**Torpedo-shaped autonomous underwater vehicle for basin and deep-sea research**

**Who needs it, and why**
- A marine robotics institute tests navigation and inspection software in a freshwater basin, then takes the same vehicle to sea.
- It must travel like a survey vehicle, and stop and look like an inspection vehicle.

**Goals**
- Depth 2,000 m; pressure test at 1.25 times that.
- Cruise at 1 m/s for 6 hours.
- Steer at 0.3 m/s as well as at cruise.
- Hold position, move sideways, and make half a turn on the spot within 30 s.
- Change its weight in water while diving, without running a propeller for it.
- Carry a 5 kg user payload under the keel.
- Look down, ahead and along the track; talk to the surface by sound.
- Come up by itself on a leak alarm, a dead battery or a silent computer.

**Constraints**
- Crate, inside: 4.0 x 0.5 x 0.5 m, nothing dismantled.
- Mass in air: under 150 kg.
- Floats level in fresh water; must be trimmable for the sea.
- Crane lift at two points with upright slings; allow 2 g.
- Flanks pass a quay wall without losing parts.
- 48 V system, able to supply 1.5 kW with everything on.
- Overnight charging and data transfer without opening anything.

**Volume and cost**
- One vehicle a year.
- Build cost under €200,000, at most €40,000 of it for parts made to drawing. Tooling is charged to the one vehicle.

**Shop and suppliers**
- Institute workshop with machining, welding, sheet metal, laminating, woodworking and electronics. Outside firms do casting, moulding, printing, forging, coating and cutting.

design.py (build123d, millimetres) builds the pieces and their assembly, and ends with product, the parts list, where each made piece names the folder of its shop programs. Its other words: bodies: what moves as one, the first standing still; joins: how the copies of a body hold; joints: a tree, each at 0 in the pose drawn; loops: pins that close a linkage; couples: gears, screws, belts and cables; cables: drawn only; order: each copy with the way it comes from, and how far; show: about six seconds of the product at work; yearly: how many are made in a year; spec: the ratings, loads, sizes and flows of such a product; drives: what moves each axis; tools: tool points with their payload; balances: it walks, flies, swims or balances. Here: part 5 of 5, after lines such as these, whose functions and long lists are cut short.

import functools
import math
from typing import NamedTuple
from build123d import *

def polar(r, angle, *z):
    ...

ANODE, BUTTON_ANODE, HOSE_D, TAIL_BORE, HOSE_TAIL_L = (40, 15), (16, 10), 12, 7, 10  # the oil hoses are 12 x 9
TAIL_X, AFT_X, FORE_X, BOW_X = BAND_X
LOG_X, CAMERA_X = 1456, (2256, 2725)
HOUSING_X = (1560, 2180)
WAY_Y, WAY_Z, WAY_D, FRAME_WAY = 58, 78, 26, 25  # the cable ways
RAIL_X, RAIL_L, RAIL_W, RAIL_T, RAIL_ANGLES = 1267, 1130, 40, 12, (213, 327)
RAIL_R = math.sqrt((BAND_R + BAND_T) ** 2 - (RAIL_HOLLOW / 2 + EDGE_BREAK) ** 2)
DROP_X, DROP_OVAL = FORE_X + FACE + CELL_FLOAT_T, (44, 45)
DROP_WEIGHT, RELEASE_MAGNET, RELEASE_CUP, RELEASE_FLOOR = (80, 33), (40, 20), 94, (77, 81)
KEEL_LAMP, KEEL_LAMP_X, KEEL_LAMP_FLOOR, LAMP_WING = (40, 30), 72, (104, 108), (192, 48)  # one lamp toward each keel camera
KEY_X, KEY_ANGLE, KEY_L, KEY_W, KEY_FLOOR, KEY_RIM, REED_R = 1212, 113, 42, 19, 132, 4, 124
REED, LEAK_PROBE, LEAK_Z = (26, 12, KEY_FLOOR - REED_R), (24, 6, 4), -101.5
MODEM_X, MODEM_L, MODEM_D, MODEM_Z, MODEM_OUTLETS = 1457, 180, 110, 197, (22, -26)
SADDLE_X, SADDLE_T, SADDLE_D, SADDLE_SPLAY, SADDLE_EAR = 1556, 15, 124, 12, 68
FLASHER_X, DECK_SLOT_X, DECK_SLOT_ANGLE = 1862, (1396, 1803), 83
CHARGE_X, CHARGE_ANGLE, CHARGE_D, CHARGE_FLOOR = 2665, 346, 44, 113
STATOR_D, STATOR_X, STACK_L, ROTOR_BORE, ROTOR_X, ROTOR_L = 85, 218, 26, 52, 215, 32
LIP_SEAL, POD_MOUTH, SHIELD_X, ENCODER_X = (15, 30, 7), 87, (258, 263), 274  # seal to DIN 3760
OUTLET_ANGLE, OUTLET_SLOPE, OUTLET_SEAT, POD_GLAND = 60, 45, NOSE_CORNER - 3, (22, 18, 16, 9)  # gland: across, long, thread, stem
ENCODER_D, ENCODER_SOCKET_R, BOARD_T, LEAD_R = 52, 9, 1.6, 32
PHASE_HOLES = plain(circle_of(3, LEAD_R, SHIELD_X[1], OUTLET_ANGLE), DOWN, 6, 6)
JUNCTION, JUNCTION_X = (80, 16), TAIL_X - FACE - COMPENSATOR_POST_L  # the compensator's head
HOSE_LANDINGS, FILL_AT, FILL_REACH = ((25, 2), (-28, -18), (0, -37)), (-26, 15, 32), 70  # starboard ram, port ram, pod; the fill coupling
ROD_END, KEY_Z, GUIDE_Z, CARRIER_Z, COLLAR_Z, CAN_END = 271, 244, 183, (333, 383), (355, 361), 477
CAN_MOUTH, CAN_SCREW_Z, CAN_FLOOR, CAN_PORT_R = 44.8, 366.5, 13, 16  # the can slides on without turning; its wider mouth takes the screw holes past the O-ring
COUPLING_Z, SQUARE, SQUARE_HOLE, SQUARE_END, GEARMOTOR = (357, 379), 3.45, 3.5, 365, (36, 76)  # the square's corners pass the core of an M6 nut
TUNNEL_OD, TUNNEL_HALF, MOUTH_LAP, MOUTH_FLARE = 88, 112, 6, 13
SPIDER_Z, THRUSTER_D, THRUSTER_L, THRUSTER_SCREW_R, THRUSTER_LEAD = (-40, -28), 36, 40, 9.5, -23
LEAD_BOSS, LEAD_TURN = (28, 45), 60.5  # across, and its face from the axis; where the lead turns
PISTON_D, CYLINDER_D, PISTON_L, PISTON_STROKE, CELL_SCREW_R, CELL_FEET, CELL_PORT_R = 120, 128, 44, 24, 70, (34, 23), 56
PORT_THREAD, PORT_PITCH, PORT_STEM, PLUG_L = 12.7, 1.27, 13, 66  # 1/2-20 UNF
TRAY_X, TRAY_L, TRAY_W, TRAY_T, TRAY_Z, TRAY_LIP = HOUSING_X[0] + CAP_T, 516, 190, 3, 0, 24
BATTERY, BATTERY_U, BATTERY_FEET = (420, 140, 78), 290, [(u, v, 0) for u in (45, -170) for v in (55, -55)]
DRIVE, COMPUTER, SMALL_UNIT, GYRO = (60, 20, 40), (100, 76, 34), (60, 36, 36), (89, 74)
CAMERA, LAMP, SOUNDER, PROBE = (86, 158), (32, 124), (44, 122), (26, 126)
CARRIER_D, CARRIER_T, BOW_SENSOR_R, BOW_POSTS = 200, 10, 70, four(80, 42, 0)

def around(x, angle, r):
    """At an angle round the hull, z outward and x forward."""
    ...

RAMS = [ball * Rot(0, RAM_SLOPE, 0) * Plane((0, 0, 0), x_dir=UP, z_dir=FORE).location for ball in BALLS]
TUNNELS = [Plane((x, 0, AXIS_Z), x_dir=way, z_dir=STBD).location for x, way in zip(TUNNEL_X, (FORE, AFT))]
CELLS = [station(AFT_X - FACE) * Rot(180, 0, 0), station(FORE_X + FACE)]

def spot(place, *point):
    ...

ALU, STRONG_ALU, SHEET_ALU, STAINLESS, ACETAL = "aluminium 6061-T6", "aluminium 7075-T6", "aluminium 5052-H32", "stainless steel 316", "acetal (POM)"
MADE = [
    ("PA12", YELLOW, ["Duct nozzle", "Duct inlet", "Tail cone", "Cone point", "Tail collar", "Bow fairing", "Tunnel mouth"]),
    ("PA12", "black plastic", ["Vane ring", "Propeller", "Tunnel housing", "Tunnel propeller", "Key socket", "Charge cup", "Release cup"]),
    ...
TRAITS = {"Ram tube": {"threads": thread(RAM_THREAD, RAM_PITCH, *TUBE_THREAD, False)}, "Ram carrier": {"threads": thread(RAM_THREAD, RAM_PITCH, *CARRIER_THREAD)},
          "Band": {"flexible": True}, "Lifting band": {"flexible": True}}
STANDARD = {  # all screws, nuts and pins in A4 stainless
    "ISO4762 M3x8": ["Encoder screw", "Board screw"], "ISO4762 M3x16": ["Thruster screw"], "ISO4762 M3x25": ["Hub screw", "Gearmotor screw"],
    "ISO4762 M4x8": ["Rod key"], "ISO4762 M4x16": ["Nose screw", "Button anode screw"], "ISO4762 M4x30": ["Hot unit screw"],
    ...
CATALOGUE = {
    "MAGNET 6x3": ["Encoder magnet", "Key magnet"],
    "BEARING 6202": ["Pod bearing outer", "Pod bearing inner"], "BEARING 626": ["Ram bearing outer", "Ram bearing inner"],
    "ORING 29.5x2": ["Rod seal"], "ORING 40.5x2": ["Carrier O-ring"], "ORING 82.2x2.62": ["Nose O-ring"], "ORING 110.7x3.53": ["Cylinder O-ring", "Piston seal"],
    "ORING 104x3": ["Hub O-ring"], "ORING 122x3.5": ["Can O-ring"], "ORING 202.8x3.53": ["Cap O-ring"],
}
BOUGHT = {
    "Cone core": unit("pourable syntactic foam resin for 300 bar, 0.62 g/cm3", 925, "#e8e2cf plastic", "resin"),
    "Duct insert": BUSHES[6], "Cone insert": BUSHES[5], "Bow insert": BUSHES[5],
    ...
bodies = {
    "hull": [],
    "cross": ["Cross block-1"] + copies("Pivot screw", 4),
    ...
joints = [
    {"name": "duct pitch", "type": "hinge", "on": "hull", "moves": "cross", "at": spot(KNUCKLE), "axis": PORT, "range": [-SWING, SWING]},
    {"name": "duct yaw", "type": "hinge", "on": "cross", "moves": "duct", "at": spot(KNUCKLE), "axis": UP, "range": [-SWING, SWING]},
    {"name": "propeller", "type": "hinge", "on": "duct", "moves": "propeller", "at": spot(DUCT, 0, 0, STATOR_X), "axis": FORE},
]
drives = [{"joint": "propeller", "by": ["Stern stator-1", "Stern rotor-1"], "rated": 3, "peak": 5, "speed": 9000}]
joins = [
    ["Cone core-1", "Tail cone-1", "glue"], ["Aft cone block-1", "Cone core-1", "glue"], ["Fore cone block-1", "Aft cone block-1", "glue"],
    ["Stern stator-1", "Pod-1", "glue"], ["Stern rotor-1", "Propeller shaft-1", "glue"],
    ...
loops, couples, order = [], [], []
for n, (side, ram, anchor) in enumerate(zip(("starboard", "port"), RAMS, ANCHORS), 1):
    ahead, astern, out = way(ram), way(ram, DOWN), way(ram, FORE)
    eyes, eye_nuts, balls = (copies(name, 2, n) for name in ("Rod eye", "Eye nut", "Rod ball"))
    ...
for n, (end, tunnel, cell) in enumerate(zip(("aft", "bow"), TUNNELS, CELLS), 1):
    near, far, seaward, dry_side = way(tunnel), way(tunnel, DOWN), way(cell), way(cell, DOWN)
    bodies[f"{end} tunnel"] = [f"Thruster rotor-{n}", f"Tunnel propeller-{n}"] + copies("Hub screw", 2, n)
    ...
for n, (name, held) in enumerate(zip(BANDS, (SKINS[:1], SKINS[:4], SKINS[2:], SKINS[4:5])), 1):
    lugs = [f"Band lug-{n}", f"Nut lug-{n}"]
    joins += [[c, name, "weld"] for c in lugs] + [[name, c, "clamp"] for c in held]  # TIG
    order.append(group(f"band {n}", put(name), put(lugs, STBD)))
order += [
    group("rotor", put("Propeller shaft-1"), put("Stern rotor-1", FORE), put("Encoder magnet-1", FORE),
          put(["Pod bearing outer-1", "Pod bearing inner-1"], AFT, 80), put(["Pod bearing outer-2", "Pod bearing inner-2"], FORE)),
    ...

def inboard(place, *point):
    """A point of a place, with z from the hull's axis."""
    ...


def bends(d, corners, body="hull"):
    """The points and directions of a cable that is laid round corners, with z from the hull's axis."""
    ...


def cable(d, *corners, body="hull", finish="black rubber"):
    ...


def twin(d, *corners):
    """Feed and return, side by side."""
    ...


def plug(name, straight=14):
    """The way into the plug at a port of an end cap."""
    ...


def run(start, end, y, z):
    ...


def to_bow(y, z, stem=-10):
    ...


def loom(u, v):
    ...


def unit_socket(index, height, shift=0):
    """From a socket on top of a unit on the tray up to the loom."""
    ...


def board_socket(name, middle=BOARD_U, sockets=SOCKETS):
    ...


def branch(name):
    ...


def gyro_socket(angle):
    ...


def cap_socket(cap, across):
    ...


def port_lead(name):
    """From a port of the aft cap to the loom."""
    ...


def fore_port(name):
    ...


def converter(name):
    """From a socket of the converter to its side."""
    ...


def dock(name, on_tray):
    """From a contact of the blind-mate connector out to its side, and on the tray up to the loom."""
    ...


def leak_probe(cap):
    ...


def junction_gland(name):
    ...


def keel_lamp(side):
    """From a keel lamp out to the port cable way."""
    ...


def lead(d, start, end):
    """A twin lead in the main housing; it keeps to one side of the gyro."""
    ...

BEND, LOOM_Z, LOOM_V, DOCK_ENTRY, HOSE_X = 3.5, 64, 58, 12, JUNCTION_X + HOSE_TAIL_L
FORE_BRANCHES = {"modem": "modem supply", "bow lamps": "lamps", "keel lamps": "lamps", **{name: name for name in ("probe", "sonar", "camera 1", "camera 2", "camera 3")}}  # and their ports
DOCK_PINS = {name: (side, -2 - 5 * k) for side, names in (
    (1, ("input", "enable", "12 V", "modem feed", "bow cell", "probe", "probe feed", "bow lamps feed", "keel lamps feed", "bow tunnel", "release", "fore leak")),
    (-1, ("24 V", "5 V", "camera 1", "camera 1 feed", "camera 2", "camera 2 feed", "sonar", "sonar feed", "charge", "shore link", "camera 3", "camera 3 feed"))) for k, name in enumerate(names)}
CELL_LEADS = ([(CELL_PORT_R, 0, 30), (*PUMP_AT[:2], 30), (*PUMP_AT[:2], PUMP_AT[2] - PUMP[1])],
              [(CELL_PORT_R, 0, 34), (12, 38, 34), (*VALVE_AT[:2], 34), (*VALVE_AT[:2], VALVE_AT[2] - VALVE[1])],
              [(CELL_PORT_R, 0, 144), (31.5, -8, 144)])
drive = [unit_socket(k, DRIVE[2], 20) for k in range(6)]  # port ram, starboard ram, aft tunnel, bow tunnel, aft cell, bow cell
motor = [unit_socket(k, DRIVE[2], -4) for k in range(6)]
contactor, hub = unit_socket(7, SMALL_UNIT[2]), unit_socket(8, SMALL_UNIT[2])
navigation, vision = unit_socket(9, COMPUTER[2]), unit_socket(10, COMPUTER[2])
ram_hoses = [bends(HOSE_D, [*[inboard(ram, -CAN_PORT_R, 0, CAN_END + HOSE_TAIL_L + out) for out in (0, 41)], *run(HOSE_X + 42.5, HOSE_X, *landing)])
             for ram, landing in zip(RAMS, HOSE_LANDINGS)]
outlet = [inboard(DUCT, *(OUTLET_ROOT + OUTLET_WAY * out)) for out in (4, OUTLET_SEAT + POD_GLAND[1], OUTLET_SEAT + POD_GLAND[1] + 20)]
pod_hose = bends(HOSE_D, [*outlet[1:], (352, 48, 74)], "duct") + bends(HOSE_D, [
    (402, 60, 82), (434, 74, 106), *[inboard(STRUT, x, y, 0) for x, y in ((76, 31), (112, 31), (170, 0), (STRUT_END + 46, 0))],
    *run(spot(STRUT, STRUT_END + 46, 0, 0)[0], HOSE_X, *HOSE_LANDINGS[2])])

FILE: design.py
# Rails
#   48 V battery, 50 A pack fuse: battery -> power board J1 -> fused outlets J8, J9 for the oil pumps and J10 for the converter. All loads together draw 32 A.
#   48 V switched, 60 A contactor: J2 -> five fused outlets J3 to J7. The coil (J11) lies in series with the magnetic key (J12) and the watchdog's transistor.
#   48 V keyed, 0.2 A: key -> coil, watchdog, release coil (J17), and the enables of converter (J15) and pump drives (J16). With the key out, all is off and the weight stays.
#   Charging, 10 A: charge socket -> charge port -> the battery manager's input; the socket's Ethernet goes to the hub.
#   24 V 4 A, converter -> branch board, a fuse each: modem, sonar, Doppler log, flasher, and bow and keel lamps, which the vision computer switches; 90 W.
#   12 V 7 A, converter -> branch board, a fuse each: navigation computer with gyro and depth sensor, vision computer, three cameras, water probe; 49 W. 5 V 2 A: hub.
#   Phases, encoders and buses have more cores than the one cable or the pair that is drawn for them
# It fails buoyant. When the computer falls silent or the housing leaks, the contactor drops and J16 starts both pumps, which drive the pistons out.
#   The watchdog arms the drop weight while the last depth that it heard is over 2 m. It then lets go at once on a leak or a flat or dead pack, for which it keeps
#   a capacitor charged, and after ten minutes of silence.
# Motors (none has a brake of its own: the lead screws lock themselves, and the valves hold the cells)
#   stern motor, 11.5 A, 20 A peak: J3 -> stern drive -> stern port (25 A) -> junction box -> hose through the strut; its encoder board (6 contacts) -> stern encoder port
#   ram gearmotors, 1.1 A: J4, J5 -> drives 1, 2 -> rams port -> junction box -> ram hoses; their encoders (4 contacts each) -> ram encoders port
#   tunnel motors, 3.8 A: J6, J7 -> drives 3, 4 -> tunnel ports
#   oil pumps, 4.2 A, with 48 V valves and level sensors: J8, J9 -> drives 5, 6 -> cell ports
# Sensors (each wet cable carries supply and data, and each port has a lead for either)
#   navigation computer: gyro, depth sensor, Doppler log, modem, sonar, water probe, oil level (2 contacts of the stern encoder port), RS485 to the drives and J14
#   hub and vision computer: cameras; power board: key (J12), leak probes of aft and fore cap (J13, J18)
cables = [
    # Oil-filled hoses carry the leads and the compensator's 0.3 bar; a ram at full speed loses 0.05 bar in its hose. The pod's has a bight at the knuckle
    {"d": HOSE_D, "finish": "black rubber", "through": pod_hose},
    *[{"d": HOSE_D, "finish": "black rubber", "through": [[f"{side} case", *hose[0][1:]], *hose[2:]]} for side, hose in zip(("starboard", "port"), ram_hoses)],
    # inside the pod's hose and the junction box
    *[{"d": 3, "finish": "black rubber", "through": pod_hose + bends(3, [*run(JUNCTION_X + 10, gland_at[0], *HOSE_LANDINGS[2]), gland_at])}
      for gland_at in map(junction_gland, ("stern", "stern encoder"))],
    # inside pod, rams and cells
    *[cable(3, *run(STATOR_X + STACK_L + 7, outlet[0][0], *h.at[:2]), *outlet[(k == 0):2], body="duct") for k, h in enumerate(PHASE_HOLES)],

    cable(3, *run(ENCODER_X + BOARD_T, outlet[0][0], *polar(ENCODER_SOCKET_R, OUTLET_ANGLE)), *outlet[:2], body="duct"),
    *[cable(4, *[inboard(ram, -CAN_PORT_R, 0, z) for z in (CARRIER_Z[1] + GEARMOTOR[1], CAN_END + HOSE_TAIL_L)], body=f"{side} case") for side, ram in zip(("starboard", "port"), RAMS)],
    *[core for cell in CELLS for corners in CELL_LEADS for core in twin(2, *[inboard(cell, *p) for p in ((CELL_PORT_R, 0, PORT_STEM), *corners)])],
    # lanyards of the deck units
    cable(3, (SADDLE_X + SADDLE_T / 2, -34, 146), (1600, -36, 153), (1690, -26, 152), (1770, -14, 141), (FLASHER_X - 26, -8, 142), finish="grey fabric"),
    cable(3, (AFT_X + 16, 0, 153), (1385, -4, 144), (1430, -4, 144), (MODEM_X - 8, -4, MODEM_Z + MODEM_OUTLETS[1] - 2), finish="white fabric"),
    # wet harness: power to port, signals to starboard. The stern's four cables are threaded aft by their bare ends, into glands of the junction box.
    *[cable(d, junction_gland(name), *run(junction_gland(name)[0], AFT_X + 22, *lane), *past, *plug(name, straight)) for d, name, lane, past, straight in (
        (10, "stern", (WAY_Y - 4, -WAY_Z - 2), [], 40), (6, "stern encoder", (-WAY_Y - 4, 2 - WAY_Z), [], 70),
        (6, "ram encoders", (3 - WAY_Y, -WAY_Z - 3), [(LOG_X, -62, -62)], 10))],
    cable(7, *run(JUNCTION_X, JUNCTION_X + 22, 17, -33), *run(JUNCTION_X + 27, AFT_X + 22, WAY_Y + 5, 1 - WAY_Z), *plug("rams", 60)),
    *[cable(5, inboard(tunnel, THRUSTER_D / 2, 0, THRUSTER_LEAD), inboard(tunnel, LEAD_TURN, 0, THRUSTER_LEAD), inboard(tunnel, LEAD_TURN, 0, -y),
            *run(spot(tunnel, LEAD_TURN, 0, 0)[0], x, y, z), *end)
      for tunnel, x, y, z, end in ((TUNNELS[0], AFT_X + 22, 64, -66, plug("aft tunnel", 70)), (TUNNELS[1], FORE_X - 20, 59, -79, plug("bow tunnel")))],
    cable(6, *[inboard(CELLS[0], CELL_PORT_R, 0, -PLUG_L - out) for out in (0, 14)], *plug("aft cell", 45)),
    cable(6, *[inboard(CELLS[1], y, 0, -PLUG_L - out) for y, out in ((CELL_PORT_R, 0), (CELL_PORT_R, 22), (118, 22), (118, -24))], *plug("bow cell", 49)),
    cable(5, (LOG_X - 10, -54, 13), *plug("log", 53)),
    cable(5, *run(KEY_X + REED[0] / 2, AFT_X + 30, *polar(REED_R + 4, KEY_ANGLE)), *plug("key", 120)),
    cable(5, *run(FLASHER_X - 5, AFT_X + 65, 0, 127), (AFT_X + 65, -56, 30), *plug("flasher", 78)),
    cable(6, *run(MODEM_X, MODEM_X - 14, 0, MODEM_Z + MODEM_OUTLETS[0]), (DECK_SLOT_X[0] - 15, 0, 112), *plug("modem data", 110)),
    cable(6, *run(MODEM_X + MODEM_L + 14, 1705, 0, MODEM_Z + MODEM_OUTLETS[1]), (DECK_SLOT_X[1] + 29, 21, 127), *run(2150, 2312, 10, 128), *plug("modem supply", 66)),
    cable(5, (CAMERA_X[0] + 27, -33.5, 12), (CAMERA_X[0] + 47, -WAY_Y, 12), *plug("camera 1", 57)),
    cable(5, *run(CAMERA_X[1] - CAMERA[0] / 2, 2652, 0, 12), (2652, -18, 5 - WAY_Z), *run(2652, FORE_X - 14, 4 - WAY_Y, 5 - WAY_Z), *plug("camera 2", 40)),
    *[cable(5, *plug(name, straight)[::-1], *run(FORE_X - 20, BOW_X + 22, y, z), *end) for name, straight, y, z, end in (
        ("lamps", 30, WAY_Y + 7, 2 - WAY_Z, to_bow(BOW_SENSOR_R, 0)), ("probe", 40, WAY_Y - 4, 5 - WAY_Z, to_bow(0, -BOW_SENSOR_R)),
        ("sonar", 40, -WAY_Y - 5, 4 - WAY_Z, to_bow(0, BOW_SENSOR_R)), ("camera 3", 14, -WAY_Y - 4, -WAY_Z - 4, to_bow(-32, 0, CARRIER_T)))],
    cable(7, *[(CHARGE_X, *polar(r, CHARGE_ANGLE)) for r in (CHARGE_FLOOR - 12, 26)], (CHARGE_X, -8, -WAY_Z - 5), *run(CHARGE_X, FORE_X - 18, 4 - WAY_Y, -WAY_Z - 5), *plug("charge", 24)),
    cable(4, (DROP_X, RELEASE_MAGNET[0] / 2, -RELEASE_FLOOR[1] - 4), *run(DROP_X, FORE_X - 26, WAY_Y + 4, -RELEASE_FLOOR[1] - 4), *plug("release")),
    cable(5, *to_bow(BOW_SENSOR_R, 0)[::-1], *to_bow(-BOW_SENSOR_R, 0)),
    cable(4, *keel_lamp(-1), *run(DROP_X - KEEL_LAMP_X, FORE_X - 26, WAY_Y - 5, -WAY_Z - 7), *plug("lamps", 30)),
    cable(4, *keel_lamp(-1), *keel_lamp(1)[::-1]),
]
battery_end = TRAY_X + BATTERY_U + BATTERY[0] / 2
housing_leads = [
    # tray and aft cap
    lead(5, [(TRAY_X + BATTERY_U - BATTERY[0] / 2, 52, -40), (TRAY_X + 26, 52, -40), loom(26, 52)], board_socket("battery")),
    lead(5, board_socket("contactor"), contactor), lead(2, board_socket("coil"), contactor),
    *[lead(3, board_socket(f"drive {k}"), end) for k, end in enumerate([cap_socket(0, 0)] + drive, 1)],
    *[lead(2, board_socket("dive"), unit_socket(k, DRIVE[2], 10)) for k in (4, 5)],
    *[lead(3, motor[k], port_lead(name)) for k, name in ((0, "rams"), (1, "rams"), (2, "aft tunnel"), (4, "aft cell"))],
    *[twin(d, *cap_socket(0, across), *port_lead(name)[::-1]) for d, across, name in ((3, 20, "stern"), (2, -20, "stern encoder"))],
    *[lead(2, port_lead("ram encoders"), end) for end in motor[:2]],
    *[lead(2, a, b) for a, b in zip([cap_socket(0, 8)] + drive, drive + [board_socket("bus")])], lead(2, board_socket("bus"), navigation),
    lead(2, port_lead("key"), board_socket("key")), lead(2, vision, hub),
    lead(2, leak_probe(0) + [(leak_probe(0)[1][0], -52, z) for z in (-70, LOOM_Z)], board_socket("aft leak")),
    *[lead(2, start, navigation) for start in (gyro_socket(0), vision, *map(port_lead, ("modem data", "depth", "log", "stern encoder")))],
    *[lead(2, branch(name), end) for name, ends in (("navigation", [navigation, gyro_socket(20), port_lead("depth")]), ("vision", [vision]), ("lamp switches", [vision]),
                                                    ("log", [port_lead("log")]), ("flasher", [port_lead("flasher")])) for end in ends],
    # tray to the blind-mate socket
    *[lead(d, dock(name, True), end) for d, name, end in (
        (3, "input", board_socket("converter")), (2, "enable", board_socket("enable")), (2, "release", board_socket("release")),
        (3, "bow tunnel", motor[3]), (3, "bow cell", motor[5]), (2, "fore leak", board_socket("fore leak")), (2, "sonar", navigation), (2, "probe", navigation),
        *[(2, name, branch(name)) for name in ("12 V", "24 V")], *[(2, f"{name} feed", branch(name)) for name in FORE_BRANCHES],
        *[(2, name, hub) for name in ("5 V", "camera 1", "camera 2", "camera 3", "shore link")])],
    twin(3, dock("charge", True)[0], *run(dock("charge", True)[0][0], battery_end, -55, DOCK_PINS["charge"][1])),
    # fore cap: plug, converter and ports
    *[twin(d, *dock(name, False), *converter(name)[::-1]) for d, name in ((3, "input"), (2, "enable"), (2, "12 V"), (2, "24 V"), (2, "5 V"))],
    *[twin(d, *dock(name, False), *fore_port(name)[::-1]) for d, names in ((3, ("bow tunnel", "bow cell", "charge")), (2, ("release", "probe", "sonar", "camera 1", "camera 2", "camera 3"))) for name in names],
    twin(2, *dock("shore link", False), *fore_port("charge")[::-1]),
    *[twin(2, *dock(f"{name} feed", False), *fore_port(to)[::-1]) for name, to in FORE_BRANCHES.items()],
    twin(2, *dock("fore leak", False), (leak_probe(1)[1][0], 40, -80), *leak_probe(1)[::-1]),
]
cables += [core for cores in housing_leads for core in cores]

product = {
    "name": "Torpedo-shaped autonomous underwater vehicle with a vectored stern duct",
    "yearly": 1,
    "pieces": {
        **{name: {"folder": name.lower().replace(" ", "_"), "material": material, "finish": finish, **TRAITS.get(name, {})}
           for material, finish, names in MADE for name in names},
        **{name: {"bought": size, "material": STAINLESS, "finish": "stainless steel"} for size, names in STANDARD.items() for name in names},
        **{name: {"bought": size} for size, names in CATALOGUE.items() for name in names},
        **BOUGHT,
    },
    "bodies": bodies, "joints": joints, "loops": loops, "couples": couples, "drives": drives, "joins": joins, "order": order, "cables": cables,
    # a payload's cradle is screwed to both rails and hangs under the keel; for each 0.5 kg that it weighs in water, one ballast bar comes out
    "tools": [{"on": "Rail-1", "at": spot(around(sum(HOUSING_X) / 2, 270, RAIL_R + RAIL_T)), "payload_kg": 5}],
    "balances": True,  # it swims, kept upright by its low centre of gravity and by no drive; ashore it lies in a cradle
    "show": [
        {"move": {"aft cell": -PISTON_STROKE, "bow cell": -PISTON_STROKE, "propeller": 360}, "seconds": 1},
        *[{"move": {"starboard ram": starboard, "port ram": port, "propeller": 360 + 480 * k}, "seconds": 0.7}
          for k, (starboard, port) in enumerate(((44, 44), (50, 25), (27, -27), (-29, -55), (-48, -48), (-27, 27)), 1)],
        {"move": {"starboard ram": 0, "port ram": 0, "propeller": 3600, "aft tunnel": 1080, "bow tunnel": -1080, "aft cell": 0, "bow cell": 0}, "seconds": 1.2},
    ],
    "spec": {
        "grams": 120000,
        "volts": 48, "watts": 1500, "run_hours": 6,  # the watts are all loads at once; the hours are for cruising on 200 W
        "flows": [{"of": "water", "in": spot(tunnel, 0, 0, TUNNEL_HALF), "out": spot(tunnel, 0, 0, -TUNNEL_HALF), "bore": 10} for tunnel in TUNNELS],
    },
}
